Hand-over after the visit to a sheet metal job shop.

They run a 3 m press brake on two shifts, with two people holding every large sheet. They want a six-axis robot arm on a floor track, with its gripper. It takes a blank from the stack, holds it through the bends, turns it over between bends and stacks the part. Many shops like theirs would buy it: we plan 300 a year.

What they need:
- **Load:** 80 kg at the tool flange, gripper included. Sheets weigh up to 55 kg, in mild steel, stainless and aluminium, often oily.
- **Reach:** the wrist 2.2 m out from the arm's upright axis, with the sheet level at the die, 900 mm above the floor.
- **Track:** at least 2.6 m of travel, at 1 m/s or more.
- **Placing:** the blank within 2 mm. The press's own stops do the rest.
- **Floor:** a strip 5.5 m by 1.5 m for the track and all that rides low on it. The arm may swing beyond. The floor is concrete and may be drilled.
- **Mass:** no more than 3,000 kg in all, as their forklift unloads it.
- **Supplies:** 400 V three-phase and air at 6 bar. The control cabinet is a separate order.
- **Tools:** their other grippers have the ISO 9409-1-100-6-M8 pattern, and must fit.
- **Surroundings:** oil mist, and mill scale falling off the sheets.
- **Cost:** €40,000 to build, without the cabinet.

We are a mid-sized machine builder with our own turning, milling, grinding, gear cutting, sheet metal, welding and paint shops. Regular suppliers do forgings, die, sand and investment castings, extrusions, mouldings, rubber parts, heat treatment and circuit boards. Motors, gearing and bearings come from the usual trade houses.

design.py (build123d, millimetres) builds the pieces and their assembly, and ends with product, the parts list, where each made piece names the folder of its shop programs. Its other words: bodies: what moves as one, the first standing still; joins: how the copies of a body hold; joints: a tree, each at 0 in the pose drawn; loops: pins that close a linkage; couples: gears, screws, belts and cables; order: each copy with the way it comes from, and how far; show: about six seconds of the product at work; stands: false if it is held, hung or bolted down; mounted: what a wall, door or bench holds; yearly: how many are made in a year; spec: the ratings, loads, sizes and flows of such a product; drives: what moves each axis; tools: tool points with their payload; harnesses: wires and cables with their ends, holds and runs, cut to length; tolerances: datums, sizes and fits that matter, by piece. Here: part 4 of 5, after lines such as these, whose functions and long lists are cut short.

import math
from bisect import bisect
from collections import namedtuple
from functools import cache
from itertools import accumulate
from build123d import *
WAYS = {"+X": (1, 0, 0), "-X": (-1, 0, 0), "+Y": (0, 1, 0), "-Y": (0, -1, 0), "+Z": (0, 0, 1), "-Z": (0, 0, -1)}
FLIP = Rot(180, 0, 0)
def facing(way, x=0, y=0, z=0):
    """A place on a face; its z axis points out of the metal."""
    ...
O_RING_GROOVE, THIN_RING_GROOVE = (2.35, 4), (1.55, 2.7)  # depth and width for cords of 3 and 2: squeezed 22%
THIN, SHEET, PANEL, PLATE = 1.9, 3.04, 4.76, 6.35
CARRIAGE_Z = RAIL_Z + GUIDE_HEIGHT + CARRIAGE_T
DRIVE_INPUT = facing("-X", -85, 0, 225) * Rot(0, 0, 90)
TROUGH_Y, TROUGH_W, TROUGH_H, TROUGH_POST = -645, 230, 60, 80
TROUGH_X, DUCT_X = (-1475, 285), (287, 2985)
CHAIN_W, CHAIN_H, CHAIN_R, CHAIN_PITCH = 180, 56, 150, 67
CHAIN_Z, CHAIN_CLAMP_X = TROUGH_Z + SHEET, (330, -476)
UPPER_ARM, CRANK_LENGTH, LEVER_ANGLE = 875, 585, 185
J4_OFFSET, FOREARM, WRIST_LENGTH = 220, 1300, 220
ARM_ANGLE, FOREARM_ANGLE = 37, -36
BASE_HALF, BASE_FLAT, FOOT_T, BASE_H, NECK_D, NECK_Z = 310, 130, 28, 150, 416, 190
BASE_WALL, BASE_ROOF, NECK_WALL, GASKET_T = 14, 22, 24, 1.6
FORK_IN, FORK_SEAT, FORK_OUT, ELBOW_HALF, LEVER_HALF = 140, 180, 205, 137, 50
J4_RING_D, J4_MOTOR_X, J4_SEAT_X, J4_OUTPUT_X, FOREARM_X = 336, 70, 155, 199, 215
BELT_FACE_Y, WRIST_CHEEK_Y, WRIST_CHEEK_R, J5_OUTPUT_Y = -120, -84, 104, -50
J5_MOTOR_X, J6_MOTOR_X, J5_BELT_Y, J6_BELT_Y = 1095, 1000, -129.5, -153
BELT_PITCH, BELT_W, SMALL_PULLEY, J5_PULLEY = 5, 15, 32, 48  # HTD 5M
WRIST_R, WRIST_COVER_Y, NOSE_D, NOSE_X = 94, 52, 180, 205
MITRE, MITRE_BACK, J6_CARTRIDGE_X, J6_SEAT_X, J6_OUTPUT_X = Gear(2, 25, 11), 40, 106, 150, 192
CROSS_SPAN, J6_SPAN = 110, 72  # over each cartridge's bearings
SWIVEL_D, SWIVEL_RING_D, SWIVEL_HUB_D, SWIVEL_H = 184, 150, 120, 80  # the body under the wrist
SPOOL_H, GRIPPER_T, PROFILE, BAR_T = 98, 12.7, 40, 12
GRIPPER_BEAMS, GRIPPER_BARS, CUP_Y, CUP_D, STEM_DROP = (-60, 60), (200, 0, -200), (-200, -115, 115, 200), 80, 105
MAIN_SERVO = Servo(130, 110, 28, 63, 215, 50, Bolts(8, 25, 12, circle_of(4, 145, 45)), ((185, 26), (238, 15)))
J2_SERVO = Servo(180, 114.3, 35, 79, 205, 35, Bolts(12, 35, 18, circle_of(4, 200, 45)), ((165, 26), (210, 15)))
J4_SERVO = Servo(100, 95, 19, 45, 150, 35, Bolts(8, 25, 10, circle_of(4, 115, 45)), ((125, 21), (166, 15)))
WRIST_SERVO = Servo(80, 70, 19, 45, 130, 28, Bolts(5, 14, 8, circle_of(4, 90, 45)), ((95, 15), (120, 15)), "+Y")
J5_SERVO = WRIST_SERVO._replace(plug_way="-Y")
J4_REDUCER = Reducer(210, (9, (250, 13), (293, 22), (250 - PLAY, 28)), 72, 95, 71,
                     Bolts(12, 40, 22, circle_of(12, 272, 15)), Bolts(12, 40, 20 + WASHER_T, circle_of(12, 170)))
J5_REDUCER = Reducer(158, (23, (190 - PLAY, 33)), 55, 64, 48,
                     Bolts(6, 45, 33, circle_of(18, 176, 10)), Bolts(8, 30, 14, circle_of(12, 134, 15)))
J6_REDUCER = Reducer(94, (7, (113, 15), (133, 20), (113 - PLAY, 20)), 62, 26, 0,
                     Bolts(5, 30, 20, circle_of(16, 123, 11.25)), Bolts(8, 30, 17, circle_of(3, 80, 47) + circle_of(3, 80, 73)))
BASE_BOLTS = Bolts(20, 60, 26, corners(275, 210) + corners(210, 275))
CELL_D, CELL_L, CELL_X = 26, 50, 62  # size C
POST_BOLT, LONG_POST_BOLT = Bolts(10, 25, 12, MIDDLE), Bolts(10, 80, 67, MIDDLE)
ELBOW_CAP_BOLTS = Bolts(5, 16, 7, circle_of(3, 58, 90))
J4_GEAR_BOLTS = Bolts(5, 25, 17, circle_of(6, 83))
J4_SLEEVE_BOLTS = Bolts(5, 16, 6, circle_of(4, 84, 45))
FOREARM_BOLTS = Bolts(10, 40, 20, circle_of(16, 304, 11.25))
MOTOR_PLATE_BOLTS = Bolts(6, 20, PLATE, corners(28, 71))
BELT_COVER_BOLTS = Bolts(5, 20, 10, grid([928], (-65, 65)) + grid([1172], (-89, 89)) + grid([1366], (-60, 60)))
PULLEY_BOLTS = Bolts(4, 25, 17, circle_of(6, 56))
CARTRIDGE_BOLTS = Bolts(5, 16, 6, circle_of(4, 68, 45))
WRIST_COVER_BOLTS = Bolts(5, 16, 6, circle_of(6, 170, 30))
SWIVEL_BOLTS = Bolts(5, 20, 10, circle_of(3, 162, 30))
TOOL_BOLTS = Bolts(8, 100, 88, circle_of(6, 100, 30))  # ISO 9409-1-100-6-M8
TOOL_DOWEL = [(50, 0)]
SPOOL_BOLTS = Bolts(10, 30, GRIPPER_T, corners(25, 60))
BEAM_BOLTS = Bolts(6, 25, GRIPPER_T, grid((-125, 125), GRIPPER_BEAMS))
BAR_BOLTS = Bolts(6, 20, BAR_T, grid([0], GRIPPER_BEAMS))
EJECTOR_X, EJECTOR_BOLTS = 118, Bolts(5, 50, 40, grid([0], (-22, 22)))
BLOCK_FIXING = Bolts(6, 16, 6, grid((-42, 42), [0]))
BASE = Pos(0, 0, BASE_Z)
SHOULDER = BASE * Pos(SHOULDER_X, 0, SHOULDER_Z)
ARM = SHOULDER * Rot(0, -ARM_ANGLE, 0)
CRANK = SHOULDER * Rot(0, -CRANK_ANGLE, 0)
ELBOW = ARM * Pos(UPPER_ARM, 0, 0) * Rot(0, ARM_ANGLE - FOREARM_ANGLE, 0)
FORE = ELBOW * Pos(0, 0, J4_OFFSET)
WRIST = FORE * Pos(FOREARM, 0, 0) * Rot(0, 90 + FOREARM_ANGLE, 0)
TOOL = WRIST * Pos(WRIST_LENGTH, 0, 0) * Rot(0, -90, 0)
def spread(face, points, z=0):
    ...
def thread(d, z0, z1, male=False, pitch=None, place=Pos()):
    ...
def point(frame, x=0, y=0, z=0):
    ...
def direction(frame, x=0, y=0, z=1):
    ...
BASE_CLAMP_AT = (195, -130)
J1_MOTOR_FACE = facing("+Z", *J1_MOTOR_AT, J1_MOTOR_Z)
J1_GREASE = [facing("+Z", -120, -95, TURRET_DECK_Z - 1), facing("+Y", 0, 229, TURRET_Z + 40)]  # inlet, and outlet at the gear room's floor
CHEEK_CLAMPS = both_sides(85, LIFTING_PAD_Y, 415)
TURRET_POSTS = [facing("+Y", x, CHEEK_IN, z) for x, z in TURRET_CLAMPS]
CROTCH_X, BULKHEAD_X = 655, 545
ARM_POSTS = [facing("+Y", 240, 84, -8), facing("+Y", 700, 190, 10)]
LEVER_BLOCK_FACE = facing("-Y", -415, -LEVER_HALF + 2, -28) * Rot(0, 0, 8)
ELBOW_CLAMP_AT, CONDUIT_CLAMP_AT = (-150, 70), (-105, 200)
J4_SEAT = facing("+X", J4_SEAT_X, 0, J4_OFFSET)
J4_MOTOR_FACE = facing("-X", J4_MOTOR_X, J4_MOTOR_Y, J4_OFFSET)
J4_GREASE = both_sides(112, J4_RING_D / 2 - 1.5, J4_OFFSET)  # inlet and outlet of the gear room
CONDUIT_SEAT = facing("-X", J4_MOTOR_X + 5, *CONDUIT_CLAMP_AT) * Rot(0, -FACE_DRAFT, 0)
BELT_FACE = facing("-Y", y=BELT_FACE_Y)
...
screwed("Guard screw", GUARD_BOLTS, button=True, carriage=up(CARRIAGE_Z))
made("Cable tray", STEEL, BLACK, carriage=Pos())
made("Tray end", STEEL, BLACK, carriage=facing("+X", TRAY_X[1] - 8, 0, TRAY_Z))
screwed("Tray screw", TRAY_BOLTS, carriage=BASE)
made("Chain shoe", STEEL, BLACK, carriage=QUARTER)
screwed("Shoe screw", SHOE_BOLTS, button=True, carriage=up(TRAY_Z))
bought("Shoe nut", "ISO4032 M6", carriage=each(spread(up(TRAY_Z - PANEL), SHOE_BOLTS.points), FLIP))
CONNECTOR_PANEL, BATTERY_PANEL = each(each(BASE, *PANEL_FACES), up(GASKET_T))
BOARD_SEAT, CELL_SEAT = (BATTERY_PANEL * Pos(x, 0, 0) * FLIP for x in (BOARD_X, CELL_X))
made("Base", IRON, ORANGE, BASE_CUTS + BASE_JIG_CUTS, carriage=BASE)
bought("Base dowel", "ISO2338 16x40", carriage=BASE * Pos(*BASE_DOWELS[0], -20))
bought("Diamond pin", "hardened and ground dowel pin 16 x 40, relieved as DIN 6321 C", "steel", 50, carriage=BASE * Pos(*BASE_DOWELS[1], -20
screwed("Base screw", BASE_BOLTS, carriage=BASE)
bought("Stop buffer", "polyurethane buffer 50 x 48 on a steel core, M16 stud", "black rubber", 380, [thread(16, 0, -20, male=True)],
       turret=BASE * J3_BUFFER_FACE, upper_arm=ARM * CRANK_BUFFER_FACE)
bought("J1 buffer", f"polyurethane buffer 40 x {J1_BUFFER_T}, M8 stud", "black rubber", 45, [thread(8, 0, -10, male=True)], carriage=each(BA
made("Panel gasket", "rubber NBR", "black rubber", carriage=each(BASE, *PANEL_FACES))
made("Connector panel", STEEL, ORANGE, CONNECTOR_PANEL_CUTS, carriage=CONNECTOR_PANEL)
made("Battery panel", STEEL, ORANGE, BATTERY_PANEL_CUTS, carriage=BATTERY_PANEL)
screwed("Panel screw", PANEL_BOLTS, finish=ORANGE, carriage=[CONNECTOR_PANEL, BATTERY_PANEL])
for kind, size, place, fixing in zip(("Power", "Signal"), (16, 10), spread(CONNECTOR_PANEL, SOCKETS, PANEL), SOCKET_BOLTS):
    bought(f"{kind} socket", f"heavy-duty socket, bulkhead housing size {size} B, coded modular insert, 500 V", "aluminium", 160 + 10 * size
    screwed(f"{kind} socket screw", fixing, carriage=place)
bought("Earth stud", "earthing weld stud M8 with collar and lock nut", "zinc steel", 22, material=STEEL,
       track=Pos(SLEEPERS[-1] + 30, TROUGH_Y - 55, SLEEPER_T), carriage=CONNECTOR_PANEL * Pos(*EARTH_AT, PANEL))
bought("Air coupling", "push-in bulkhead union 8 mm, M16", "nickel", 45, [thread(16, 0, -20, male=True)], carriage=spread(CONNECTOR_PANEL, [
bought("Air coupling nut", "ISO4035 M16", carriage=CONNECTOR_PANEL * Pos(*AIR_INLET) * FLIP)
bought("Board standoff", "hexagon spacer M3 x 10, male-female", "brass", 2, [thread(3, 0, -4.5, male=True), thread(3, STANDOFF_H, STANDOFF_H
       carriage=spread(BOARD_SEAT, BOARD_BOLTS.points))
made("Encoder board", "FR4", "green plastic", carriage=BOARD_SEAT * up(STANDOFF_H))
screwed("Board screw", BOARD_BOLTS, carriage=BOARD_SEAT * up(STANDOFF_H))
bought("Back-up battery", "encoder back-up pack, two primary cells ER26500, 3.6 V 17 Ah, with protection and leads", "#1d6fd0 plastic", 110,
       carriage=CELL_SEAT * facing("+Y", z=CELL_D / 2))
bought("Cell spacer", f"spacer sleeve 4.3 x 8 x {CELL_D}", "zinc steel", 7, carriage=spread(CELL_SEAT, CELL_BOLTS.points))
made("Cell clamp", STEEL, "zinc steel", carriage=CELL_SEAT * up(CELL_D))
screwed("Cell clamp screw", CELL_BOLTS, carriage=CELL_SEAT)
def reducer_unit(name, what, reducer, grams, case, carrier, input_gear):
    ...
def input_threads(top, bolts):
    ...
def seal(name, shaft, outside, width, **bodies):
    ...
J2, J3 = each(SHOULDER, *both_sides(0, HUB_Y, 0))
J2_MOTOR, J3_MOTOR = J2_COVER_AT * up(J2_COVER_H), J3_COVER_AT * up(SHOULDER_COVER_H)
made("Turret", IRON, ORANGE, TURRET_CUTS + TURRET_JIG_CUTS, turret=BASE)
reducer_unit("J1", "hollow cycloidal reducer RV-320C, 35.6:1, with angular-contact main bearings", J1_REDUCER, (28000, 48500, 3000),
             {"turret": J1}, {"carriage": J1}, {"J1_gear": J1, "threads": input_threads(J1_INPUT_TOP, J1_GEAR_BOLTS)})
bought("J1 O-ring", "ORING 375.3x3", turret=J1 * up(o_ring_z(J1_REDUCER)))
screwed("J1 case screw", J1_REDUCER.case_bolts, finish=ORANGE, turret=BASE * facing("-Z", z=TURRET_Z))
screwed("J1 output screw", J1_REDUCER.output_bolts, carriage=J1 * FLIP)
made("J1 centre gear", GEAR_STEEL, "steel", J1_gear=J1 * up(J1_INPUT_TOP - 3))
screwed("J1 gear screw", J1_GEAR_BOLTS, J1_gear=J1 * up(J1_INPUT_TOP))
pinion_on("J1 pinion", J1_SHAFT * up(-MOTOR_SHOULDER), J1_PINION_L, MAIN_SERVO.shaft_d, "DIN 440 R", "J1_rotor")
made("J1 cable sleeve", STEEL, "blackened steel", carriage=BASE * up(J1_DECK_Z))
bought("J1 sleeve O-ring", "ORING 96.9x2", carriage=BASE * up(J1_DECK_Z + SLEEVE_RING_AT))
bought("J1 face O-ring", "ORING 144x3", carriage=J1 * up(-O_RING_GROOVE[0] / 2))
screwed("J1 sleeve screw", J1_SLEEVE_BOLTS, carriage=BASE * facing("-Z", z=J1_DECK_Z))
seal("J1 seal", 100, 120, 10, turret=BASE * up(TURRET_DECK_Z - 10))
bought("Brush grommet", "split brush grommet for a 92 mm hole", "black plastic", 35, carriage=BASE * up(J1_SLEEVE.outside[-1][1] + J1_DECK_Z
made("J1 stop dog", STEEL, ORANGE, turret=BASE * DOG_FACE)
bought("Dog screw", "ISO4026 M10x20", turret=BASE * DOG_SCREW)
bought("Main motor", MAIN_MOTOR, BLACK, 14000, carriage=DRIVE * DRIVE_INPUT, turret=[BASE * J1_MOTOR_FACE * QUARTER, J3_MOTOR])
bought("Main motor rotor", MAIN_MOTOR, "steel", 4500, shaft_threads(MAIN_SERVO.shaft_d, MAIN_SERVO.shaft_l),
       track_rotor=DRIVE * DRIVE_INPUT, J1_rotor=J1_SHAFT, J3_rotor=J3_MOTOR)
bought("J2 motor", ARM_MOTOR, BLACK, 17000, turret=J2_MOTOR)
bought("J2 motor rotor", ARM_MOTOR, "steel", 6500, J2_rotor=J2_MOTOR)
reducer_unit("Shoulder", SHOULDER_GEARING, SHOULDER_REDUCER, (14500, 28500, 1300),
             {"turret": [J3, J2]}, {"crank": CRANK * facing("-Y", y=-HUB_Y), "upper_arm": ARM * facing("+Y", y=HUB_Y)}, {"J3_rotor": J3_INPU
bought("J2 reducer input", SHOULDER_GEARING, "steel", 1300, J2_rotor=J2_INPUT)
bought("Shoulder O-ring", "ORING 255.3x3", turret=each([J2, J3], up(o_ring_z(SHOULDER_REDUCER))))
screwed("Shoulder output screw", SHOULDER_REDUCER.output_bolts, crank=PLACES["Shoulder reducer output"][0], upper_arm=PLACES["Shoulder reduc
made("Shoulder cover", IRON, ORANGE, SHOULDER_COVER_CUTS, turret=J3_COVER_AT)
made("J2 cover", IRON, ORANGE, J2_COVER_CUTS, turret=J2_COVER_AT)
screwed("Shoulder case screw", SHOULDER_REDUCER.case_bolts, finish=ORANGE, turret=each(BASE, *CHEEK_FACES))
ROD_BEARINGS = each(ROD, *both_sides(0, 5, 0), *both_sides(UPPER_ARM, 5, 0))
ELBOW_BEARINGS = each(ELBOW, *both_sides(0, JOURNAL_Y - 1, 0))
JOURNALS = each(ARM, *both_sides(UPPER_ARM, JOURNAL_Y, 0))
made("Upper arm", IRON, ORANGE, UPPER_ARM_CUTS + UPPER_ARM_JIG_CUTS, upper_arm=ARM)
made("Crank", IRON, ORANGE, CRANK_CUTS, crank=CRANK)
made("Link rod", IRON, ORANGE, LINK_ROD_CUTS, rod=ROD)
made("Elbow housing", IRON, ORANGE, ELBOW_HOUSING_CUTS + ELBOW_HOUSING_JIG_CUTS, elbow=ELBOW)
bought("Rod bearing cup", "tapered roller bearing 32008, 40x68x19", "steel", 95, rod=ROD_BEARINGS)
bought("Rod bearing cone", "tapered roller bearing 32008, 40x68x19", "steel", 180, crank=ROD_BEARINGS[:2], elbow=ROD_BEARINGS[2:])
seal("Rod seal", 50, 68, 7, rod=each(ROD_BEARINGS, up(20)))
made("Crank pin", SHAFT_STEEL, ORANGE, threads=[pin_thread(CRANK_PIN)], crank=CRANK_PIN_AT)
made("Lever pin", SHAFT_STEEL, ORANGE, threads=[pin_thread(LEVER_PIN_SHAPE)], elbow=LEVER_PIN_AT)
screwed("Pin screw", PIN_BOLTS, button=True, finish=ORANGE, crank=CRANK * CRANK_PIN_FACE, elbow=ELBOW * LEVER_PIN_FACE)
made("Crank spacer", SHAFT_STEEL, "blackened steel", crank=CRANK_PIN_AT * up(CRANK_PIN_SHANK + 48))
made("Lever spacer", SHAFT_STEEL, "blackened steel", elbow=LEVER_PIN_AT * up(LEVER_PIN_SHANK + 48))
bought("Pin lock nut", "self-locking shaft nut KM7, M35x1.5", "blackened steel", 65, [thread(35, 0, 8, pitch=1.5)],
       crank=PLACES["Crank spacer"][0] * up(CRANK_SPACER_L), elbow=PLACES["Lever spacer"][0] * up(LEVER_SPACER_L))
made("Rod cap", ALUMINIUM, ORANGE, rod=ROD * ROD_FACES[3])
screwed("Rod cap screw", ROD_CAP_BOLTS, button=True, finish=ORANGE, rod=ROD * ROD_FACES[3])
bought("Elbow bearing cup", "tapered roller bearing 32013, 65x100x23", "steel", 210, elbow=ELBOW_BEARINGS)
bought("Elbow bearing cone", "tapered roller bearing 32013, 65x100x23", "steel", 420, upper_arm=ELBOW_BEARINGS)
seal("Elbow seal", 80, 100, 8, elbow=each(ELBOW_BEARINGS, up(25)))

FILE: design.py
made("Elbow journal", SHAFT_STEEL, "blackened steel", JOURNAL_CUTS, [JOURNAL_THREAD], upper_arm=JOURNALS)
bought("Tie rod", f"ROD M20x{TIE_ROD_L}", upper_arm=ARM * facing("+Y", UPPER_ARM, TIE_ROD_L / 2))
bought("Tie rod washer", "ISO7089 M20", upper_arm=each(JOURNALS, up(JOURNAL_WEB)))
bought("Tie rod nut", "ISO7040 M20", upper_arm=each(JOURNALS, up(JOURNAL_WEB + 3)))
bought("Journal ring nut", "self-locking shaft nut KM15, M75x2", "blackened steel", 300, [thread(75, 0, 13, pitch=2)], upper_arm=each(JOURNALS, up(FORK_SEAT - JOURNAL_Y)))
made("Elbow cap", ALUMINIUM, ORANGE, upper_arm=each(JOURNALS, up(JOURNAL_L)))
screwed("Elbow cap screw", ELBOW_CAP_BOLTS, button=True, finish=ORANGE, upper_arm=PLACES["Elbow cap"])

# J4 and the forearm
J4, J4_FRONT = FORE * facing("-X", J4_OUTPUT_X), FORE * facing("+X", J4_OUTPUT_X)
J4_MOTOR = "AC servo motor 1.5 kW 400 V, 4.8 N m, 3000 rpm (5000 at most), with 8 N m brake and multi-turn absolute encoder"
reducer_unit("J4", "hollow cycloidal reducer RV-155C, 33.6:1, with angular-contact main bearings for 4000 N m", J4_REDUCER, (11000, 18000, 1000),
             {"elbow": J4}, {"forearm": J4}, {"J4_gear": J4, "threads": input_threads(J4_INPUT_TOP, J4_GEAR_BOLTS)})
bought("J4 O-ring", "ORING 245.3x3", elbow=J4 * up(o_ring_z(J4_REDUCER)))
screwed("J4 case screw", J4_REDUCER.case_bolts, elbow=ELBOW * J4_SEAT)
made("J4 centre gear", GEAR_STEEL, "steel", J4_gear=J4 * up(J4_INPUT_TOP - 3))
screwed("J4 gear screw", J4_GEAR_BOLTS, J4_gear=J4 * up(J4_INPUT_TOP))
bought("J4 motor", J4_MOTOR, BLACK, 4700, elbow=ELBOW * J4_MOTOR_FACE)
bought("J4 motor rotor", J4_MOTOR, "steel", 1500, shaft_threads(J4_SERVO.shaft_d, J4_SERVO.shaft_l), J4_rotor=ELBOW * J4_MOTOR_FACE)
pinion_on("J4 pinion", ELBOW * J4_MOTOR_FACE * up(-MOTOR_SHOULDER), J4_PINION_L, J4_SERVO.shaft_d, "DIN 9021", "J4_rotor", J4_PINION_RECESS)
screwed("Track motor screw", MAIN_SERVO.bolts, carriage=DRIVE * DRIVE_INPUT)
screwed("J1 motor screw", MAIN_SERVO.bolts, turret=BASE * J1_MOTOR_FACE)
screwed("J2 motor screw", J2_SERVO.bolts, turret=J2_MOTOR)
screwed("Shoulder motor screw", MAIN_SERVO.bolts, turret=J3_MOTOR)
screwed("J4 motor screw", J4_SERVO.bolts, elbow=ELBOW * J4_MOTOR_FACE)
seal("J4 seal", 65, 85, 10, elbow=ELBOW * J4_SEAT * up(-69))
made("Forearm flange", ALUMINIUM, ORANGE, FOREARM_FLANGE_CUTS, forearm=J4_FRONT)
bought("J4 output washer", "ISO7089 M12", forearm=spread(J4_FRONT, J4_REDUCER.output_bolts.points, 20))
screwed("J4 output screw", J4_REDUCER.output_bolts, forearm=J4_FRONT)
made("J4 cable sleeve", STEEL, "blackened steel", forearm=J4 * up(-20))
bought("J4 sleeve O-ring", "ORING 61.9x2", forearm=J4 * up(SLEEVE_RING_AT - 20))
bought("J4 face O-ring", "ORING 78x3", forearm=J4_FRONT * up(O_RING_GROOVE[0] / 2))
screwed("J4 sleeve screw", J4_SLEEVE_BOLTS, forearm=J4_FRONT * up(20))
made("Forearm", CAST_ALUMINIUM, ORANGE, FOREARM_CUTS, forearm=FORE)
screwed("Forearm screw", FOREARM_BOLTS, finish=ORANGE, forearm=FORE * facing("+X", FOREARM_X))

# J5 and J6
J5, J5_OUT = FORE * facing("-Y", FOREARM, J5_OUTPUT_Y), WRIST * J5_OUTPUT_FACE
J5_SHAFT, J6_SHAFT_AT = (FORE * facing("+Y", x, BELT_FACE_Y) for x in (J5_MOTOR_X, J6_MOTOR_X))
CROSS, J6_INPUT = WRIST * facing("-Y", y=-MITRE_BACK), WRIST * facing("+X", MITRE_BACK)
J6, J6_FRONT = WRIST * facing("-X", J6_OUTPUT_X), WRIST * facing("+X", J6_OUTPUT_X)

CROSS_BEARINGS, J6_BEARINGS = each(CROSS, up(9) * FLIP, up(CROSS_SPAN - 9)), each(J6_INPUT, up(9) * FLIP, up(J6_SPAN - 9))
WRIST_MOTOR = "AC servo motor 1 kW 400 V, 3.2 N m, 3000 rpm (5000 at most), with 4 N m brake and multi-turn absolute encoder"
reducer_unit("J5", "hollow strain wave reducer SHG-45-120-2UH, size 45, 120:1, with crossed roller bearing", J5_REDUCER, (2400, 4500, 600),
             {"forearm": J5}, {"wrist": J5_OUT}, {"J5_input": J5, "threads": input_threads(J5_INPUT_TOP, PULLEY_BOLTS)})
screwed("J5 case screw", J5_REDUCER.case_bolts, forearm=FORE * J5_SEAT)
made("J5 pulley", ALUMINIUM, "aluminium", J5_input=J5 * up(J5_INPUT_TOP - 5))
screwed("J5 pulley screw", PULLEY_BOLTS, J5_input=J5 * up(J5_INPUT_TOP))
bought("J5 motor", WRIST_MOTOR, BLACK, 2900, forearm=J5_SHAFT * QUARTER.inverse())
bought("J6 motor", WRIST_MOTOR, BLACK, 2900, forearm=J6_SHAFT_AT * QUARTER)
bought("Wrist motor rotor", WRIST_MOTOR, "steel", 900, J5_rotor=J5_SHAFT, J6_rotor=J6_SHAFT_AT)
made("Motor plate", STEEL, "zinc steel", MOTOR_PLATE_CUTS, forearm=each([J5_SHAFT, J6_SHAFT_AT], FLIP))
screwed("J5 motor screw", WRIST_SERVO.bolts, forearm=J5_SHAFT)
screwed("J6 motor screw", WRIST_SERVO.bolts, forearm=J6_SHAFT_AT)
screwed("Motor plate screw", MOTOR_PLATE_BOLTS, button=True, forearm=PLACES["Motor plate"])
bought("Motor pulley", "timing pulley HTD 5M, 32 teeth, bore 19, keyed", "aluminium", 95, [thread(4, 0, -8, place=PULLEY_SCREW[19])],
       J5_rotor=FORE * facing("-Y", J5_MOTOR_X, J5_BELT_Y + 1.5), J6_rotor=FORE * facing("+Y", J6_MOTOR_X, J6_BELT_Y - BELT_W - 2))
bought("Cross shaft pulley", "timing pulley HTD 5M, 32 teeth, bore 15, keyed", "aluminium", 100, [thread(4, 0, -8, place=PULLEY_SCREW[15])],
       cross_shaft=CROSS * up(CROSS_SPAN + 1))
bought("J5 belt", "timing belt HTD 610-5M-15", "black rubber", 35, forearm=FORE * facing("-Y", J5_MOTOR_X, J5_BELT_Y))
bought("J6 belt", "timing belt HTD 760-5M-15", "black rubber", 44, forearm=FORE * facing("-Y", J6_MOTOR_X, J6_BELT_Y))
made("Belt cover", CAST_ALUMINIUM, ORANGE, forearm=FORE * BELT_FACE)
screwed("Belt cover screw", BELT_COVER_BOLTS, forearm=FORE * BELT_FACE)
bought("Inspection plug", "sealing cap 50 x 8", "black rubber", material="rubber NBR", forearm=FORE * BELT_FACE * BLANK_FACE * up(-6))
made("Wrist housing", CAST_ALUMINIUM, ORANGE, WRIST_HOUSING_CUTS + WRIST_HOUSING_JIG_CUTS, wrist=WRIST)
screwed("J5 output screw", J5_REDUCER.output_bolts, wrist=J5_OUT * FLIP)
made("Cross cartridge", ALUMINIUM, "aluminium", wrist=CROSS)
made("J6 cartridge", ALUMINIUM, "aluminium", wrist=J6_INPUT)
screwed("Cross cartridge screw", CARTRIDGE_BOLTS, wrist=WRIST * CROSS_SEAT)
screwed("J6 cartridge screw", CARTRIDGE_BOLTS, wrist=WRIST * facing("+X", J6_CARTRIDGE_X))
bought("Wrist bearing outer", "BEARING 6002", wrist=CROSS_BEARINGS + J6_BEARINGS)  # 6002-2RS, whose seals keep the mitre gears' grease in
bought("Wrist bearing inner", "BEARING 6002", cross_shaft=CROSS_BEARINGS, J6_input=J6_BEARINGS)
made("Cross shaft", SHAFT_STEEL, "steel", cross_shaft=CROSS)
made("J6 input shaft", SHAFT_STEEL, "steel", J6_input=J6_INPUT)
bought("Shaft key", "parallel key DIN 6885 A 5x5x14", "steel", 3, cross_shaft=each(CROSS, *shaft_keys(CROSS_SPAN)), J6_input=each(J6_INPUT, *shaft_keys(J6_SPAN)))
bought("Mitre gear", "hardened mitre gear, module 2, 25 teeth, bore 15, keyed", "steel", 130, [thread(4, 0, -8, place=MITRE_SCREW)],
       cross_shaft=CROSS * up(-MITRE_BACK), J6_input=J6_INPUT * up(-MITRE_BACK))
bought("Mitre set screw", "ISO4026 M4x8", cross_shaft=PLACES["Mitre gear"][0] * MITRE_SCREW, J6_input=PLACES["Mitre gear"][1] * MITRE_SCREW)
bought("Pulley set screw", "ISO4026 M4x8", J5_rotor=PLACES["Motor pulley"][0] * PULLEY_SCREW[19], J6_rotor=PLACES["Motor pulley"][1] * PULLEY_SCREW[19],
       cross_shaft=PLACES["Cross shaft pulley"][0] * PULLEY_SCREW[15])
made("Wrist cover", ALUMINIUM, ORANGE, WRIST_COVER_CUTS, wrist=WRIST * WRIST_COVER_FACE)
bought("Wrist cover O-ring", "ORING 152.9x2", wrist=WRIST * WRIST_COVER_FACE * up(COVER_RING_AT - COVER_SPIGOT_L))
screwed("Wrist cover screw", WRIST_COVER_BOLTS, button=True, finish=ORANGE, wrist=WRIST * WRIST_COVER_FACE)
reducer_unit("J6", "cycloidal reducer RV-25N, 81:1, with angular-contact main bearings", J6_REDUCER, (1400, 2200, 200), {"wrist": J6}, {"flange": J6}, {"J6_input": J6})
bought("J6 O-ring", "ORING 108.3x3", wrist=J6 * up(o_ring_z(J6_REDUCER)))
screwed("J6 case screw", J6_REDUCER.case_bolts, wrist=WRIST * facing("+X", J6_SEAT_X))
seal("J6 seal", 110, 140, 12, wrist=WRIST * facing("+X", NOSE_X - 12))
made("Tool flange", "steel C45", "blackened steel", TOOL_FLANGE_CUTS, flange=J6_FRONT)
screwed("J6 output screw", J6_REDUCER.output_bolts, flange=J6_FRONT)
bought("Grease plug", "screw plug M10 with sealing collar", "zinc steel", 8, [thread(10, 0, -10, male=True)],
       turret=each(BASE, *J1_GREASE) + spread(J2_MOTOR, grease_ports(J2_SERVO)) + spread(J3_MOTOR, grease_ports(MAIN_SERVO)),
       wrist=spread(WRIST * WRIST_COVER_FACE, WRIST_GREASE, 14) + each(WRIST, *J6_GREASE), elbow=each(ELBOW, *J4_GREASE))

# Gripper
GRIPPER = TOOL * up(-SPOOL_H - GRIPPER_T)
BARS = [GRIPPER * Pos(x, 0, -PROFILE - BAR_T) for x in GRIPPER_BARS]
EJECTOR = GRIPPER * Pos(EJECTOR_X, 0, GRIPPER_T)
CIRCUITS = [[bar * Pos(0, inner, 0) for bar in BARS] + [bar * Pos(0, outer, 0) for bar in BARS[::-1]] for inner, outer in (CUP_Y[1::-1], CUP_Y[2:])]
STEMS = CIRCUITS[0] + CIRCUITS[1]
G18, G14 = {"d": 9.7, "pitch": 0.907}, {"d": 13.2, "pitch": 1.337}
SWIVEL = "robot rotary feed-through, flanges ISO 9409-1-100, 80 high, with torque plate, one air passage and ten slip rings 24 V 2 A"
bought("Swivel ring", SWIVEL, BLACK, 1500, wrist=TOOL)
bought("Swivel hub", SWIVEL, BLACK, 2300, flange=TOOL)
screwed("Swivel screw", SWIVEL_BOLTS, wrist=TOOL * SWIVEL_SEAT)
made("Gripper spool", ALUMINIUM, BLACK, SPOOL_CUTS, flange=TOOL * QUARTER)
bought("Tool dowel", "ISO2338 8x20", flange=[p for z in (-8, -SWIVEL_H - 12) for p in spread(TOOL * QUARTER, TOOL_DOWEL, z)])
screwed("Tool screw", TOOL_BOLTS, flange=J6_FRONT * up(FLANGE_T))
made("Gripper plate", ALUMINIUM, BLACK, GRIPPER_PLATE_CUTS, flange=GRIPPER)
screwed("Spool screw", SPOOL_BOLTS, flange=TOOL * QUARTER * facing("-Z", z=-SPOOL_H))
made("Gripper beam", "aluminium 6063-T6", BLACK, flange=[GRIPPER * Pos(0, y, -PROFILE / 2) for y in GRIPPER_BEAMS])
made("Cup bar", ALUMINIUM, "aluminium", flange=BARS)
BAR_SEATS = each(BARS, up(BAR_T) * FLIP)
bought("Slot nut", "slot nut 8, M6", "zinc steel", 18, [thread(6, -1, -12.5)],
       flange=spread(GRIPPER, BEAM_BOLTS.points) + [p for seat in BAR_SEATS for p in spread(seat, BAR_BOLTS.points)])
screwed("Beam screw", BEAM_BOLTS, flange=GRIPPER)
screwed("Bar screw", BAR_BOLTS, flange=BAR_SEATS)
bought("Cup stem", "sprung level compensator M16, 25 stroke, G1/4", "chrome", 170,
       [thread(16, 0, STEM_TOP, male=True), thread(z0=-STEM_DROP, z1=-STEM_DROP - 10, male=True, **G14), thread(z0=STEM_TOP, z1=STEM_TOP - 10, **G18)], flange=STEMS)
bought("Stem nut", "ISO4035 M16", flange=each(STEMS, up(BAR_T)))
bought("Suction cup", f"bellows suction cup {CUP_D} mm, G1/4", "#c8564a rubber", 60, [thread(z0=0, z1=-11, **G14)], "rubber NBR", flange=each(STEMS, up(-STEM_DROP)))
bought("Tee fitting", "push-in tee 6 mm, G1/8", "black plastic", 14, [thread(z0=0, z1=-7, male=True, **G18)], flange=each(CIRCUITS[0][:-1] + CIRCUITS[1][:-1], up(STEM_TOP)))
bought("Elbow fitting", "push-in elbow 6 mm, G1/8", "black plastic", 11, [thread(z0=0, z1=-7, male=True, **G18)], flange=each([c[-1] for c in CIRCUITS], up(STEM_TOP)))
bought("Vacuum ejector", "two-circuit compact ejector, 24 V 7 W, with suction and blow-off valves, check valves and vacuum switches", "#d8d8d8 plastic", 480, flange=EJECTOR)
screwed("Ejector screw", EJECTOR_BOLTS, flange=EJECTOR)

# What holds and parts the cables
bought("Lever media block", "bulkhead block, M12 socket and 8 mm air, outlets at 70 degrees", BLACK, 420, elbow=ELBOW * LEVER_BLOCK_FACE)
bought("Forearm media block", "bulkhead block, M12 socket and 8 mm air, outlets splayed", BLACK, 420, forearm=FORE * FOREARM_BLOCK_FACE)
screwed("Media block screw", BLOCK_FIXING, elbow=ELBOW * LEVER_BLOCK_FACE, forearm=FORE * FOREARM_BLOCK_FACE)


def clamps(name, bore, height, **bodies):
    """Each is (seat, along): its ring stands height over the face that its stud is screwed into, where a nut locks it."""
    CLAMPS[name] = bore, height + STUD_DEPTH
    rings = {body: [Plane(point(seat, z=height), x_dir=direction(seat, z=-1), z_dir=along).location for seat, along in seats] for body, seats in bodies.items()}
    bought(name, f"rubber-lined cable clamp {bore} mm on an M10 stud, {height + STUD_DEPTH} long", "zinc steel", 46 + height // 2,
           [thread(10, bore / 2 + CLAMP_WALL, height + STUD_DEPTH, male=True, place=facing("+X"))], **rings)
    for body, seats in bodies.items():
        CLAMP_SEATS.setdefault(body, []).extend(seat for seat, _ in seats)


def clamp_posts(name, length, bolts, **bodies):
    """Each is screwed on from outside, so that it goes in with its clamp already closed on the harness."""
    bought(name, f"hexagon spacer M10 x {length}, female-female", "zinc steel", round(1.6 * length), [thread(10, 0, 18), thread(10, length, length - 18)],
           **{body: each(seats, FLIP) for body, seats in bodies.items()})
    screwed(f"{name} screw", bolts, button=True, finish=ORANGE, **bodies)
    return each(PLACES[name], up(length))


CLAMPS, CLAMP_SEATS, STUD_DEPTH, POST_L, LONG_POST_L = {}, {}, 12, 40, 100
CHAIN_CLAMP_SEATS = [Pos(CHAIN_CLAMP_X[0], TROUGH_Y, CHAIN_Z), Pos(CHAIN_CLAMP_X[1], TROUGH_Y, SHOE_Z)]
TURRET_POST, SHOULDER_POST = clamp_posts("Long clamp post", LONG_POST_L, LONG_POST_BOLT, turret=each(BASE, *TURRET_POSTS))
ARM_POST, FORK_POST, FOREARM_POST, HOSE_POST = clamp_posts("Clamp post", POST_L, POST_BOLT, upper_arm=each(ARM, *ARM_POSTS), forearm=each(FORE, *FOREARM_POSTS))
clamps("Chain clamp", 40, CHAIN_H // 2 + 1, track=[(CHAIN_CLAMP_SEATS[0], WAYS["-X"])], carriage=[(CHAIN_CLAMP_SEATS[1], WAYS["-X"])])
clamps("Carriage clamp", 20, 60, carriage=[(Pos(*CARRIAGE_CLAMP_AT, CARRIAGE_Z), WAYS["+Y"])])
clamps("Base clamp", 37, 48, carriage=[(BASE * facing("-Z", *BASE_CLAMP_AT, BASE_H - BASE_ROOF), (1, 1.2, 0))])
clamps("Turret clamp", 37, 30, turret=[(TURRET_POST, (0.4, 0, 1))])
clamps("Shoulder clamp", 27, 44, turret=[(SHOULDER_POST, (1, 0, 0.8))])
clamps("Cheek clamp", 19, 70, turret=[(BASE * face, (1, 0, 0.25)) for face in CHEEK_CLAMPS])
clamps("Arm clamp", 27, 24, upper_arm=[(ARM_POST, direction(ARM, 1, 0, 0))])
clamps("Fork clamp", 27, 50, upper_arm=[(FORK_POST, direction(ARM, 1, 0, 0))])
clamps("Elbow clamp", 27, 45, elbow=[(ELBOW * facing("+Y", ELBOW_CLAMP_AT[0], LEVER_HALF, ELBOW_CLAMP_AT[1]), direction(ELBOW))])
clamps("Conduit clamp", 26, 75, elbow=[(ELBOW * CONDUIT_SEAT, direction(ELBOW * CONDUIT_SEAT, 1, -0.2, 0))])
clamps("Forearm clamp", 20, 32, forearm=[(FOREARM_POST, direction(FORE, 1, 0, 0))])
clamps("Hose clamp", 16, 51, forearm=[(HOSE_POST, direction(FORE, 1, 0, 0))])
bought("Clamp nut", "ISO4035 M10", **CLAMP_SEATS)
bought("Clamp lock nut", "ISO4035 M10", track=CHAIN_CLAMP_SEATS[0] * FLIP * up(SHEET), carriage=CHAIN_CLAMP_SEATS[1] * FLIP * up(SHEET))


def copies(name, piece):
    return [place * piece for place in PLACES[name]]


def screws(name):
    shape, bolts = SCREWS[name]
    return copies(name, shape(bolts.m, bolts.length))


def named(*names):
    """Copies by their own names, or all copies of a piece."""
    return [copy for name in names for copy in ([f"{name}-{k + 1}" for k in range(len(PLACES[name]))] if name in PLACES else [name])]


def place_of(copy):
    name, _, number = copy.rpartition("-")
    return PLACES[name][int(number) - 1]


# ======== Order of assembly

WELLS = {"J6 cartridge screw": 110, "J6 case screw": 50, "J6 output screw": 25, "Tool screw": 15, "Swivel screw": 90, "Spool screw": 200, "Cross cartridge screw": 100}


def put(names, way, travel):
    """Copies that come together, from one way."""
    return [{"put": named(*names.split(", ")), "from": WAYS.get(way) if isinstance(way, str) else direction(way), "travel": travel}]


def fit(*names, travel=60, way=(0, 0, 1)):
    """Each piece in turn, every copy along its own axis."""
    order = []
    for name in names:
        by_way = {}
        for copy in named(name):
            by_way.setdefault(tuple(direction(place_of(copy), *way)), []).append(copy)
        order += [{"put": same, "from": axis, "travel": SCREWS[name][1].length + WELLS.get(name, 10) if name in SCREWS else travel} for axis, same in by_way.items()]
    return order


def fit_from_the_side(name, centre, lift, reach=200):
    """Screws under an overhang come in toward the centre of their pattern."""
    ways = {copy: (Vector(direction(place_of(copy))), (place_of(copy).position - centre.position).normalized()) for copy in named(name)}
    return [{"put": [copy], "path": [list(axis * lift), list(outward * reach)]} for copy, (axis, outward) in ways.items()]


def group(name, *parts):
    return [{"group": name, "steps": [step for part in parts for step in part]}]


def unit(name):
    return ", ".join(f"{name} reducer {part}-1" for part in ("case", "output", "input"))


def stretched_on(name):
    return [{"put": [name], "in_place": "opened"}]


def screwed_in(*clamps, travel=60):
    """Each clamp takes its lock nut first."""
    order = []
    for clamp in named(*clamps):
        order += group(f"{clamp} with nut", fit(clamp), fit(f"Clamp nut-{named(*CLAMPS).index(clamp) + 1}", way=BACK))
        order += put(f"@{clamp} with nut", place_of(clamp) * facing("-X"), travel)
    return order


def on_post(clamp, post, way_out, lift=10):
    """A clamp is locked in its post, and the post is led to the wall, where its screw then goes in."""
    name, _, number = post.rpartition("-")
    return [*group(clamp.lower(), fit(post), screwed_in(clamp)), {"put": [f"@{clamp.lower()}"], "path": [[0, -lift, 0], list(way_out)]}, *fit(f"{name} screw-{number}", travel=90)]


def keyed_motor(name, case, rotor, pinion):
    return group(name, put(f"{case}, {rotor}", place_of(rotor), 60), put(pinion, place_of(rotor) * FLIP, 80), fit(f"{pinion} washer", f"{pinion} screw"))


def cartridge(name, sleeve, shaft, n):
    first, second = (f"Wrist bearing outer-{k}, Wrist bearing inner-{k}" for k in (2 * n - 1, 2 * n))
    axis = PLACES[sleeve][0]
    return group(name, fit(shaft), put(first, axis * FLIP, 40), fit(f"Shaft key-{2 * n - 1}", travel=10), put(f"Mitre gear-{n}", axis * FLIP, 40),
                 fit(f"Mitre set screw-{n}", travel=15), fit(sleeve, travel=170), put(second, axis, 50), fit(f"Shaft key-{2 * n}", travel=10))


BACK = (0, 0, -1)
ORDER = [
    # What is welded is welded and painted before any screw goes in; it stands here beside the piece that carries it
    *fit("Sleeper"), *put("Track beam", "+Z", 150), *put("Cross tube, End tube", "+Z", 150), *fit(*named("Rail pad", "Rack pad")),
    *fit("Cover post", way=(0, -1, 0)), *put("Trough post, Buffer post", "+Z", 100), *fit("Earth stud-1"),
    *fit("Levelling screw", "Deck sheet", "Deck screw", "Guide rail", "Rail screw", "Rack", "Rack screw", travel=100),
    *put("Guide block", "-X", 1800),
    *group("carriage", fit("Carriage plate", "Striker", "Striker screw")),
    *put("@carriage", "+Z", 120), *fit("Block screw", "Riser plate", "Riser screw", "Base dowel", "Diamond pin"),
    *group("track drive", fit("Drive plate"), put("Track gearbox, Track gearbox output, Track gearbox input", "+Z", 130), fit("Gearbox screw"),
           fit("Track pinion", way=BACK, travel=100), fit("Track pinion washer", "Track pinion screw")),
    *put("@track drive", "+Z", 160), *fit("Drive plate washer", "Drive plate screw", "Rack oiler", travel=80),
    *put("Main motor-1, Main motor rotor-1", "-X", 80), *fit("Track motor screw"),
    *put("Motor guard", "+Z", 340), *fit("Guard screw", "End plate", "End plate screw", "Track buffer", travel=45),
    *put("Rail cover", "+Z", 180), *fit("Rail cover screw", "Cover end cap", "End cap screw", "Chain trough", "Cable duct", "Lid nut", "Trough screw"),
    *group("J1 reducer", put(unit("J1"), "+Z", 60), fit("J1 centre gear", "J1 gear screw"), stretched_on("J1 O-ring-1")),
    *group("J1 sleeve", fit("J1 cable sleeve"), stretched_on("J1 sleeve O-ring-1")), *group("base", fit("Base", "J1 face O-ring", "J1 buffer", travel=25)),

    *group("pedestal", fit("Turret", "J1 stop dog", "Dog screw", travel=70), put("@J1 reducer", "-Z", 120), fit("J1 case screw"), put("@base", "-Z", 100), fit("J1 output screw"),
           put("@J1 sleeve", "-Z", 380), screwed_in("Base clamp", travel=200),
           fit("J1 sleeve screw", "J1 seal", "Grease plug-1", "Grease plug-2", "Stop buffer-1", "Brush grommet", travel=30)),
    *put("@pedestal", "+Z", 320), *fit_from_the_side("Base screw", BASE * up(BASE_BOLTS.grip), 70),
    *keyed_motor("J1 motor", "Main motor-2", "Main motor rotor-2", "J1 pinion"), *put("@J1 motor", "+Z", 100), *fit("J1 motor screw"),
    *on_post("Shoulder clamp", "Long clamp post-2", (0, 0, 500)), *on_post("Turret clamp", "Long clamp post-1", (0, 0, 600)), *screwed_in("Cheek clamp"),
    *group("upper arm", fit("Upper arm", "Stop buffer-2"), on_post("Arm clamp", "Clamp post-1", point(Rot(0, -ARM_ANGLE, 0), 760)),
           on_post("Fork clamp", "Clamp post-2", point(Rot(0, -ARM_ANGLE, 0), 300), 70)),
    *put("@upper arm", "+Z", 450), *put("Crank", CRANK * facing("+X"), 400),
    *put("Shoulder reducer case-2, Shoulder reducer output-2, J2 reducer input", J2, 120), *put(unit("Shoulder"), J3, 120), *fit("Shoulder output screw"),
    *stretched_on("Shoulder O-ring-1"), *stretched_on("Shoulder O-ring-2"), *fit("J2 cover", "Shoulder cover", "Shoulder case screw"),
    *put("J2 motor, J2 motor rotor", J2, 100), *put("Main motor-3, Main motor rotor-3", J3, 80),
    *fit("J2 motor screw", "Shoulder motor screw", *[f"Grease plug-{k}" for k in (3, 4, 5, 6)], travel=20),
    *group("elbow", fit("Elbow housing"), *[put(f"Elbow bearing cup-{k + 1}, Elbow bearing cone-{k + 1}", at, 50) for k, at in enumerate(ELBOW_BEARINGS)],
           fit("Elbow seal", "J4 seal", "Grease plug-11", "Grease plug-12", travel=90), screwed_in("Elbow clamp", "Conduit clamp")),
    *put("@elbow", ARM * facing("+X"), 220), *fit("Elbow journal", travel=120), *fit("Tie rod", travel=400),
    *fit("Tie rod washer", "Tie rod nut", "Journal ring nut", "Elbow cap", "Elbow cap screw"),
    *group("link rod", fit("Link rod"), *[put(f"Rod bearing cup-{k + 1}, Rod bearing cone-{k + 1}", at, 40) for k, at in enumerate(ROD_BEARINGS)], fit("Rod seal")),
    *put("@link rod", CRANK * facing("+X"), 200), *fit("Crank pin", "Lever pin", way=BACK, travel=200),
    *fit("Pin screw", "Crank spacer", "Lever spacer", "Pin lock nut", "Rod cap", "Rod cap screw", travel=70),
    *group("J4 reducer", put(unit("J4"), J4, 60), fit("J4 centre gear", "J4 gear screw"), stretched_on("J4 O-ring-1")),
    *group("forearm flange", fit("Forearm flange"), put("J4 face O-ring", J4, 60)), *group("J4 sleeve", fit("J4 cable sleeve"), stretched_on("J4 sleeve O-ring-1")),
    *put("@J4 reducer", J4_FRONT, 100), *fit("J4 case screw"), *put("@forearm flange", J4_FRONT, 60), *fit("J4 output washer", "J4 output screw"),
    *put("@J4 sleeve", J4_FRONT, 160), *fit("J4 sleeve screw"),
    *keyed_motor("J4 motor", "J4 motor", "J4 motor rotor-1", "J4 pinion"), *put("@J4 motor", J4, 70), *fit("J4 motor screw"),
    *group("forearm", fit("Forearm"), *[on_post(clamp, f"Clamp post-{k}", point(Rot(0, -FOREARM_ANGLE, 0), -560)) for k, clamp in ((3, "Forearm clamp"), (4, "Hose clamp"))]),
    *put("@forearm", J4_FRONT, 60), *fit_from_the_side("Forearm screw", J4_FRONT, 130),
    *put(unit("J5"), J5 * FLIP, 80), *fit("J5 case screw", "J5 pulley", "J5 pulley screw"),
    *cartridge("cross shaft", "Cross cartridge", "Cross shaft", 1), *cartridge("J6 input", "J6 cartridge", "J6 input shaft", 2),
    *group("wrist", fit("Wrist housing", "Grease plug-9", "Grease plug-10")),
    *put("@wrist", J5 * FLIP, 150), *fit("J5 output screw"), *put("@cross shaft", CROSS * FLIP, 260), *fit("Cross cartridge screw"),
    *put("@J6 input", J6_INPUT, 200), *fit("J6 cartridge screw"),
    *group("J6 reducer", put(unit("J6"), J6, 60), stretched_on("J6 O-ring-1")),
    *put("@J6 reducer", J6_FRONT, 110), *fit("J6 case screw", "J6 seal", "Tool flange", "J6 output screw"),
    *group("wrist cover", fit("Wrist cover"), stretched_on("Wrist cover O-ring-1")), *put("@wrist cover", "+Y", 60), *fit("Wrist cover screw", "Grease plug-7", "Grease plug-8"),
    *group("J5 motor", put("J5 motor, Wrist motor rotor-1", "+Y", 60), fit("Motor plate-1", "J5 motor screw"), put("Motor pulley-1", "-Y", 60), fit("Pulley set screw-1", travel=15)),
    *group("J6 motor", put("J6 motor, Wrist motor rotor-2", "+Y", 60), fit("Motor plate-2", "J6 motor screw"), put("Motor pulley-2", "-Y", 60), fit("Pulley set screw-2", travel=15)),
    *put("@J5 motor", "-Y", 180), *put("@J6 motor", "-Y", 180), *fit("Cross shaft pulley", "Pulley set screw-3", travel=35),
    # The endless belts are slipped over their pulleys while the motor plates are loose
    {"put": named("J5 belt", "J6 belt"), "in_place": "wound"}, *fit("Motor plate screw"), *put("Belt cover", "-Y", 80), *fit("Belt cover screw", "Inspection plug"),
    *fit("Lever media block", "Forearm media block", "Media block screw"),
    *group("connector panel", fit("Connector panel", "Earth stud-2", "Power socket", "Power socket screw", "Signal socket", "Signal socket screw",
                                  "Air coupling", "Air coupling nut")),
    *group("battery panel", fit("Battery panel", "Board standoff", "Encoder board", "Board screw"), put("Back-up battery", CELL_SEAT, 60), fit("Cell spacer", "Cell clamp", "Cell clamp screw")),
    *fit("Panel gasket"), *put("@connector panel", CONNECTOR_PANEL, 60), *put("@battery panel", BATTERY_PANEL, 60), *fit("Panel screw"),
    *group("cable tray", fit("Cable tray"), put("Tray end", "+Z", 80), fit("Chain shoe", "Shoe screw", "Shoe nut")), {"put": ["@cable tray"], "path": [[0, -10, 2], [0, 0, 26], [0, -400, 0]]}, *fit("Tray screw"),
    *screwed_in("Chain clamp", "Carriage clamp"), *fit("Clamp lock nut", travel=15),
    # The chain is unrolled into its trough in one length
    {"put": named("Chain lower run", "Chain upper run"), "in_place": "wound"}, *fit("Chain screw", "Chain nut", travel=15), *fit("Duct lid", "Lid screw"),
    *group("gripper", fit("Gripper beam"), put("Slot nut", "+X", 480), fit("Gripper plate", "Beam screw"), put("Cup bar", "-Z", 40), fit("Bar screw"),
           put("Cup stem", "-Z", 60), put("Suction cup", "-Z", 20), fit("Stem nut", "Tee fitting", "Elbow fitting")),
    *put("Tool dowel-1", "-Z", 30), *put("Swivel ring, Swivel hub", "-Z", 30), *fit("Swivel screw"),
    *group("spool", fit("Gripper spool", "Tool dowel-2")), *put("@spool", "-Z", 60), *fit("Tool screw"),
    *put("@gripper", "-Z", 80), *fit("Spool screw"),
    *put("Vacuum ejector", "+X", 200), *fit("Ejector screw"),
]


# ======== Wiring

def plug(copy, by, mouth, **more):
    """An end at a socket; the mouth is in the piece's own frame."""
    place = place_of(copy) * mouth
    return {"on": copy, "by": by, "at": point(place), "out": direction(place), "row": direction(place, 1, 0, 0), **more}


def motor_plugs(axis, copy, servo, power_plug):
    power, encoder = socket_places(servo)
    return {f"M{axis}": plug(copy, power_plug, power, keyed=f"coding {axis}"), f"B{axis}": plug(copy, "M12 8", encoder, keyed=f"coding {axis}")}


def earth_ring(copy):
    return {**plug(copy, "ring M8", facing("-X", z=EARTH_COLLAR_H)), "row": direction(place_of(copy))}


def held(copy):
    return {"by": copy, "at": point(place_of(copy)), "along": direction(place_of(copy))}


def fork(frame, at, along):
    return {"at": point(frame, *at), "along": direction(frame, *along)}


def run(start, length, end, frame=Pos(), *points, **how):
    return {"via": [start, length, *(point(frame, *p) for p in points), end], **how}


def cable(kind, d, start, end, cores, start_pin=1, end_pin=1):
    return {"kind": kind, "d": d, "from": start, "to": end,
            "cores": [[net, str(start_pin + k), str(end_pin + k), colour, amps] for k, (net, colour, amps) in enumerate(cores)]}


def hose(start, end, d=8):
    return {"kind": f"PU hose {d}x{d - 2}", "d": d, "from": start, "to": end}


MOTOR_AMPS = {1: 8.7, 2: 11, 3: 8.7, 4: 2.8, 5: 1.9, 6: 1.9, 7: 8.7}  # axis 7 is the track
AXES = range(1, 7)


def motor_cores(axis):
    phases = [(f"{phase}{axis}", colour, MOTOR_AMPS[axis]) for phase, colour in zip("UVW", ("brown", "black", "grey"))]
    return [*phases, (f"PE{axis}", "green-yellow", 0), (f"BRAKE{axis}", "white", 0.9), (f"BRAKE{axis}_0V", "blue", 0.9)]


def data_pair(axis):
    return [(f"SD{axis}_P", "green", 0.02), (f"SD{axis}_N", "yellow", 0.02)]


SCREEN = ("SCREEN", "clear", 0)  # the screen's drain wire, sleeved


def encoder_cores(axis):
    return [("+5V", "red 0.34 mm2", 0.15), ("GND", "black 0.34 mm2", 0.15), *data_pair(axis), ("VBAT", "brown", 0.001), ("GND", "white", 0.001), SCREEN]


def encoder_supply(mm2):
    return [("+5V", f"red {mm2} mm2", 0.9), ("GND", f"black {mm2} mm2", 0.9)]


ENCODER_DATA = [*[core for axis in AXES for core in data_pair(axis)], SCREEN]
BOARD_FEED = encoder_supply(0.34) + ENCODER_DATA
GRIPPER_CORES = [("+24V", "brown", 0.3), ("0V", "blue", 0.3), ("SUCK_A", "white", 0.06), ("SUCK_B", "grey", 0.06), ("HELD_A", "black", 0.01), ("HELD_B", "pink", 0.01),
                 ("BLOW_A", "violet", 0.06), ("BLOW_B", "orange", 0.06)]
SIGNAL_CABLE, ENCODER_CABLE = ("8x0.25 screened torsion cable", 6.8), ("3x2x0.25 twisted-pair screened torsion cable", 6.1)
HEAVY_CABLE, MAIN_CABLE, WRIST_CABLE = ("6x2.5 screened torsion cable", 12), ("6x1.5 screened torsion cable", 10), ("6x0.75 screened torsion cable", 8.1)
MOTOR_CABLES = {1: MAIN_CABLE, 2: HEAVY_CABLE, 3: MAIN_CABLE, 4: WRIST_CABLE, 5: WRIST_CABLE, 6: WRIST_CABLE}
CHAIN_CABLES = {**MOTOR_CABLES, 1: HEAVY_CABLE, 3: HEAVY_CABLE, 7: HEAVY_CABLE}  # derated where all seven lie together
POWER_SOCKET, SIGNAL_SOCKET = {"by": "heavy-duty 36", "amps": 16, "keyed": "coding pins A"}, {"by": "heavy-duty 24", "amps": 10, "keyed": "coding pins B"}
DUCT_ENDS = {"signal in": (-75, 320), "M7 in": (-35, 302), "power in": (0, 305), "B7 in": (35, 310), "air in": (75, 320), "earth in": (-55, 315)}  # place across, length

TRACK_HARNESS = {
    "name": "Track", "after": "Chain upper run-1",
    "ends": {**{name: {"by": "open", "at": [DUCT_X[1] - 5, TROUGH_Y + y, CHAIN_Z + 22], "out": WAYS["-X"]}
                for name, (y, _) in DUCT_ENDS.items()},
             "X1": plug("Power socket-1", mouth=up(SOCKET_H), **POWER_SOCKET), "X2": plug("Signal socket-1", mouth=up(SOCKET_H), **SIGNAL_SOCKET),
             "air": plug("Air coupling-1", "fitting", up(22)), "earth": earth_ring("Earth stud-2"), **motor_plugs(7, "Main motor-1", MAIN_SERVO, "M23 6")},
    "holds": {"duct": fork(TROUGH, (DUCT_X[1] - 300, 0, 22), WAYS["-X"]), "chain in": held("Chain clamp-1"), "chain out": held("Chain clamp-2"),
              "carriage": held("Carriage clamp-1"), "fork 7": fork(Pos(), (-755, 95, 295), (-0.5, 1, -0.1))},
    "runs": [*[run(name, length, "duct") for name, (_, length) in DUCT_ENDS.items() if name != "power in"],
             run("power in", DUCT_ENDS["power in"][1], "duct", cover="ties"),
             {**run("duct", 2355, "chain in"), "in": "Cable duct-1"}, run("chain in", 2790, "chain out", chain=True),
             run("chain out", 575, "X1", Pos(), (-140, -600, 385), cover="ties"), run("chain out", 725, "X2", Pos(), (-200, -690, 375), (-10, -610, 362)),
             run("chain out", 650, "air", Pos(), (-100, -560, 430)), run("chain out", 540, "earth", Pos(), (-270, -520, 425)),
             run("chain out", 820, "carriage", Pos(), (-330, -560, 450), (-430, -430, 420), (-620, -290, 340), cover="spiral"),
             run("carriage", 250, "fork 7", cover="spiral"), run("fork 7", 255, "M7", Pos(), (-805, 225, 268)), run("fork 7", 260, "B7", Pos(), (-845, 240, 300))],
    "cables": [*[cable(*CHAIN_CABLES[axis], "power in", "X1", motor_cores(axis), 6 * axis - 5, 6 * axis - 5) for axis in AXES],
               cable("2x2.5 chain cable", 8.3, "signal in", "X2", encoder_supply(2.5)),
               cable("6x2x0.25 twisted-pair screened chain cable", 9.5, "signal in", "X2", ENCODER_DATA, 3, 3),
               cable(*SIGNAL_CABLE, "signal in", "X2", GRIPPER_CORES, len(BOARD_FEED) + 1, len(BOARD_FEED) + 1),
               cable(*CHAIN_CABLES[7], "M7 in", "M7", motor_cores(7)), cable(*ENCODER_CABLE, "B7 in", "B7", encoder_cores(7)), hose("air in", "air")],
    "wires": [["PE", "earth in.1", "earth.1", "6 mm2 flex green-yellow", 0]],
}

BED_EARTH = {
    "name": "Bed earth",
    "ends": {"cabinet earth": {"by": "open", "at": [DUCT_X[1] - 30, TROUGH_Y - 115, 8], "out": WAYS["+Y"]}, "bed": earth_ring("Earth stud-1")},
    "runs": [run("cabinet earth", 160, "bed")], "wires": [["PE", "cabinet earth.1", "bed.1", "6 mm2 flex green-yellow", 0]],
}

BLOCK_AIR, BLOCK_SIGNAL = (facing("-Z", 0, y, -6) for y in MEDIA_PORTS)
ARM_HARNESS = {
    "name": "Arm", "after": "Forearm-1",
    "ends": {"X1 back": {**plug("Power socket-1", mouth=facing("-Z", z=-14), drawn="Power socket-1", **POWER_SOCKET), "on": "Connector panel-1"},
             "X2 back": {**plug("Signal socket-1", mouth=facing("-Z", z=-14), drawn="Signal socket-1", **SIGNAL_SOCKET), "on": "Connector panel-1"},
             "air back": plug("Air coupling-1", "fitting", facing("-Z", z=-20)),
             **{f"E{k}": {"board": "Encoder board-1", "ref": f"J{k + 1}", "keyed": f"marked {k}"} for k in (0, *AXES)},
             **motor_plugs(1, "Main motor-2", MAIN_SERVO, "M23 6"), **motor_plugs(2, "J2 motor-1", J2_SERVO, "M23 6"),
             **motor_plugs(3, "Main motor-3", MAIN_SERVO, "M23 6"), **motor_plugs(4, "J4 motor-1", J4_SERVO, "M17 7"),
             **motor_plugs(5, "J5 motor-1", J5_SERVO, "M12 power 6"), **motor_plugs(6, "J6 motor-1", WRIST_SERVO, "M12 power 6"),
             "lever air": plug("Lever media block-1", "fitting", BLOCK_AIR), "lever signal": plug("Lever media block-1", "M12 8", BLOCK_SIGNAL)},
    "holds": {"board": fork(BASE, (-185, 10, 80), (1, -1, 0)), "base": held("Base clamp-1"), "turret": held("Turret clamp-1"),
              "cheek 2": held("Cheek clamp-1"), "cheek 3": held("Cheek clamp-2"), "shoulder": held("Shoulder clamp-1"),
              "fork 1": fork(BASE, (-55, 330, 615), (-1, 0.3, -0.2)), "fork 2": fork(BASE, (175, 440, 510), (0.1, 0.8, 0.7)), "fork 3": fork(BASE, (270, -470, 510), (1, -0.7, 0.3)),
              "arm": held("Arm clamp-1"), "arm top": held("Fork clamp-1"), "elbow": held("Elbow clamp-1"), "forearm": held("Forearm clamp-1"),
              "fork 4": fork(ELBOW, (-205, 259, 220), (0.5, 1, 0)), "fork media": fork(ELBOW, (-410, 90, -22), (-0.3, -1, -0.3))},
    "runs": [run("X1 back", 355, "base", cover="ties"), run("X2 back", 280, "base"), run("air back", 310, "base"),
             *[run(f"E{k}", length, "board") for k, length in enumerate((140, 150, 150, 140, 140, 135, 135))],
             run("board", 500, "base", BASE, (-60, -130, 45), (60, -190, 45), cover="ties"),
             # Through J1 the cables lie loose and greased, and are clamped with J1 at mid travel: each takes 165 degrees either way over the whole run
             run("base", 995, "turret", BASE, (238, -20, 75), (208, 105, 70), (105, 155, 62), (18, 66, 72), (0, 0, 170), (0, 0, 360)),
             run("turret", 475, "fork 1", BASE, (70, 80, 590), (30, 190, 660), (10, 280, 645), cover="spiral"), run("fork 1", 145, "M1"), run("fork 1", 150, "B1"),
             run("turret", 645, "cheek 2", BASE, (55, 70, 585), (-15, 105, 590), (-30, 115, 485), (-15, 175, 415), (-5, 265, 412), cover="spiral"),
             run("turret", 720, "cheek 3", BASE, (105, 10, 535), (175, -25, 505), (175, -75, 435), (90, -110, 400), (0, -170, 410), (-5, -265, 412), cover="spiral"),
             run("cheek 2", 200, "fork 2", cover="spiral"), run("fork 2", 162, "M2"), run("fork 2", 205, "B2"),
             run("cheek 3", 275, "fork 3", cover="spiral"), run("fork 3", 160, "M3"), run("fork 3", 200, "B3"),
             run("turret", 200, "shoulder", cover="sleeve"), run("shoulder", 530, "arm", SHOULDER, (-15, 15, 15), cover="sleeve"),
             run("arm", 485, "arm top", ARM, (BULKHEAD_X, 65, -5), cover="sleeve"),
             run("arm top", 490, "elbow", ELBOW, (-75, 100, -75), (-140, 97, -20), cover="sleeve"),
             run("elbow", 290, "fork 4", ELBOW, (-205, 135, 195), cover="spiral"), run("fork 4", 185, "M4"), run("fork 4", 135, "B4"),
             run("elbow", 460, "fork media", ELBOW, (-220, 130, 165), (-350, 160, 55), cover="spiral"), run("fork media", 140, "lever air"), run("fork media", 100, "lever signal"),
             run("elbow", 1035, "forearm", FORE, (-125, 35, -25), (-30, 12, 0), (80, 10, 0), (220, 10, 0), cover="sleeve"),
             run("forearm", 335, "M5", FORE, (950, -25, 54)), run("forearm", 340, "B5", FORE, (950, 0, 54)),
             # Service loops: the wrist motors are plugged outside their window
             run("forearm", 340, "M6", FORE, (790, 20, 40), (830, 42, 0), (870, 15, -40)), run("forearm", 340, "B6", FORE, (790, -25, 35), (830, -45, -5), (870, -20, -45))],
    "cables": [*[cable(*MOTOR_CABLES[axis], "X1 back", f"M{axis}", motor_cores(axis), 6 * axis - 5) for axis in AXES],
               *[cable(*ENCODER_CABLE, f"E{axis}", f"B{axis}", encoder_cores(axis)) for axis in AXES],
               cable("7x2x0.25 twisted-pair screened cable", 8.3, "X2 back", "E0", BOARD_FEED),
               cable(*SIGNAL_CABLE, "X2 back", "lever signal", GRIPPER_CORES, len(BOARD_FEED) + 1), hose("air back", "lever air")],
}

LEVER_AIR, LEVER_SIGNAL = media_ports(LEVER_PORT_ANGLES)
DRESS_HARNESS = {
    "name": "Elbow loop", "after": "Forearm-1",
    "ends": {"loop air": plug("Lever media block-1", "fitting", LEVER_AIR), "loop signal": plug("Lever media block-1", "M12 8", LEVER_SIGNAL),
             "forearm air": plug("Forearm media block-1", "fitting", BLOCK_AIR), "forearm signal": plug("Forearm media block-1", "M12 8", BLOCK_SIGNAL)},
    "holds": {"cuff": fork(ELBOW, (-348, -82, -157), (0.46, -0.1, -0.89)), "conduit": held("Conduit clamp-1"), "inside": held("Hose clamp-1")},
    "runs": [run("loop air", 108, "cuff"), run("loop signal", 65, "cuff"),
             run("cuff", 1115, "conduit", ELBOW, (-265, -140, -240), (-143, -220, -293), (13, -280, -269), (91, -290, -143), (101, -280, 10), (60, -230, 150), cover="conduit 21"),
             run("conduit", 770, "inside", FORE, (10, -40, -5), (80, -12, -3), (220, -12, -3), cover="sleeve"), run("inside", 260, "forearm air"), run("inside", 245, "forearm signal")],
    "cables": [hose("loop air", "forearm air"), cable(*SIGNAL_CABLE, "loop signal", "forearm signal", GRIPPER_CORES)],
}


def air_line(name, start, end, length, *points, **how):
    """A hose between two ports (copy, mouth), led through points of the tool's frame."""
    return {"name": name, "ends": {"air from": plug(start[0], "fitting", start[1]), "air to": plug(end[0], "fitting", end[1])},
            "runs": [run("air from", length, "air to", TOOL, *points, **how)], "cables": [hose("air from", "air to")]}


def signal_line(name, start, end, length, *points, **how):
    return {"name": name, "ends": {"signal from": plug(start[0], "M12 8", start[1]), "signal to": plug(end[0], "M12 8", end[1])},
            "runs": [run("signal from", length, "signal to", TOOL, *points, **how)], "cables": [cable(*SIGNAL_CABLE, "signal from", "signal to", GRIPPER_CORES)]}


FOREARM_AIR, FOREARM_SIGNAL = (("Forearm media block-1", port) for port in media_ports(FOREARM_PORT_ANGLES))
RING_AIR, RING_SIGNAL = (("Swivel ring-1", port) for port in SWIVEL_INLETS)
HUB_AIR, HUB_SIGNAL = (("Swivel hub-1", port) for port in SWIVEL_OUTLETS)
WRIST_HARNESSES = [
    air_line("Wrist air", FOREARM_AIR, RING_AIR, 700, (-355, 118, 250), (-345, 115, 70), (-220, 110, -15), cover="conduit 13"),
    signal_line("Wrist signal", FOREARM_SIGNAL, RING_SIGNAL, 575, (-110, 118, 385), (0, 116, 290), (40, 114, 180), cover="conduit 13"),
    air_line("Gripper air", HUB_AIR, ("Vacuum ejector-1", EJECTOR_AIR), 190, (60, 150, -72)),
    signal_line("Gripper signal", HUB_SIGNAL, ("Vacuum ejector-1", EJECTOR_SIGNAL), 265, (60, 200, -72)),
]

FITTINGS = [named("Tee fitting")[5 * k:5 * k + 5] + [f"Elbow fitting-{k + 1}"] for k in (0, 1)]


def cup_hose(circuit, k):
    """From the ejector along the inner row of cups, and back along the outer one."""
    ahead, behind = facing("+X", FITTING_PORT, 0, FITTING_H), facing("-X", -FITTING_PORT, 0, FITTING_H)
    start = plug(FITTINGS[circuit][k - 1], "fitting", behind if k <= 3 else ahead) if k else plug("Vacuum ejector-1", "fitting", EJECTOR_VACUUM[circuit])
    return {"name": f"Cup hose {'AB'[circuit]}{k + 1}", "ends": {"feed": start, f"cup {k + 1}": plug(FITTINGS[circuit][k], "fitting", ahead if k < 3 else behind)},
            "runs": [run("feed", 125 if k == 3 else 165, f"cup {k + 1}")], "cables": [hose("feed", f"cup {k + 1}", 6)]}


BATTERY_LEAD = {
    "name": "Battery lead", "after": "Cell clamp-1",
    "ends": {"pack": plug("Back-up battery-1", "lead", up(CELL_L / 2), pitch=3), "battery socket": {"board": "Encoder board-1", "ref": "J8"}},
    "runs": [run("pack", 115, "battery socket", CELL_SEAT, (-10, 38, 35), (-50, 30, 45))],
    "wires": [["CELL_A", "pack.1", "battery socket.1", "AWG24 red", 0.001], ["GND", "pack.2", "battery socket.2", "AWG24 black", 0.001]],
}


if __name__ == "__main__":
    assembly = Compound(children=[
        *copies("Sleeper", make_sleeper()),  # Sleeper
        *copies("Track beam", make_track_beam()),  # Track beam
        *copies("Cross tube", make_cross_tube()),  # Cross tube
        *copies("End tube", make_end_tube()),  # End tube
        *copies("Rail pad", make_rail_pad()),  # Rail pad
        *copies("Rack pad", make_rack_pad()),  # Rack pad
        *copies("Cover post", make_cover_post()),  # Cover post
        *copies("Trough post", make_trough_post()),  # Trough post
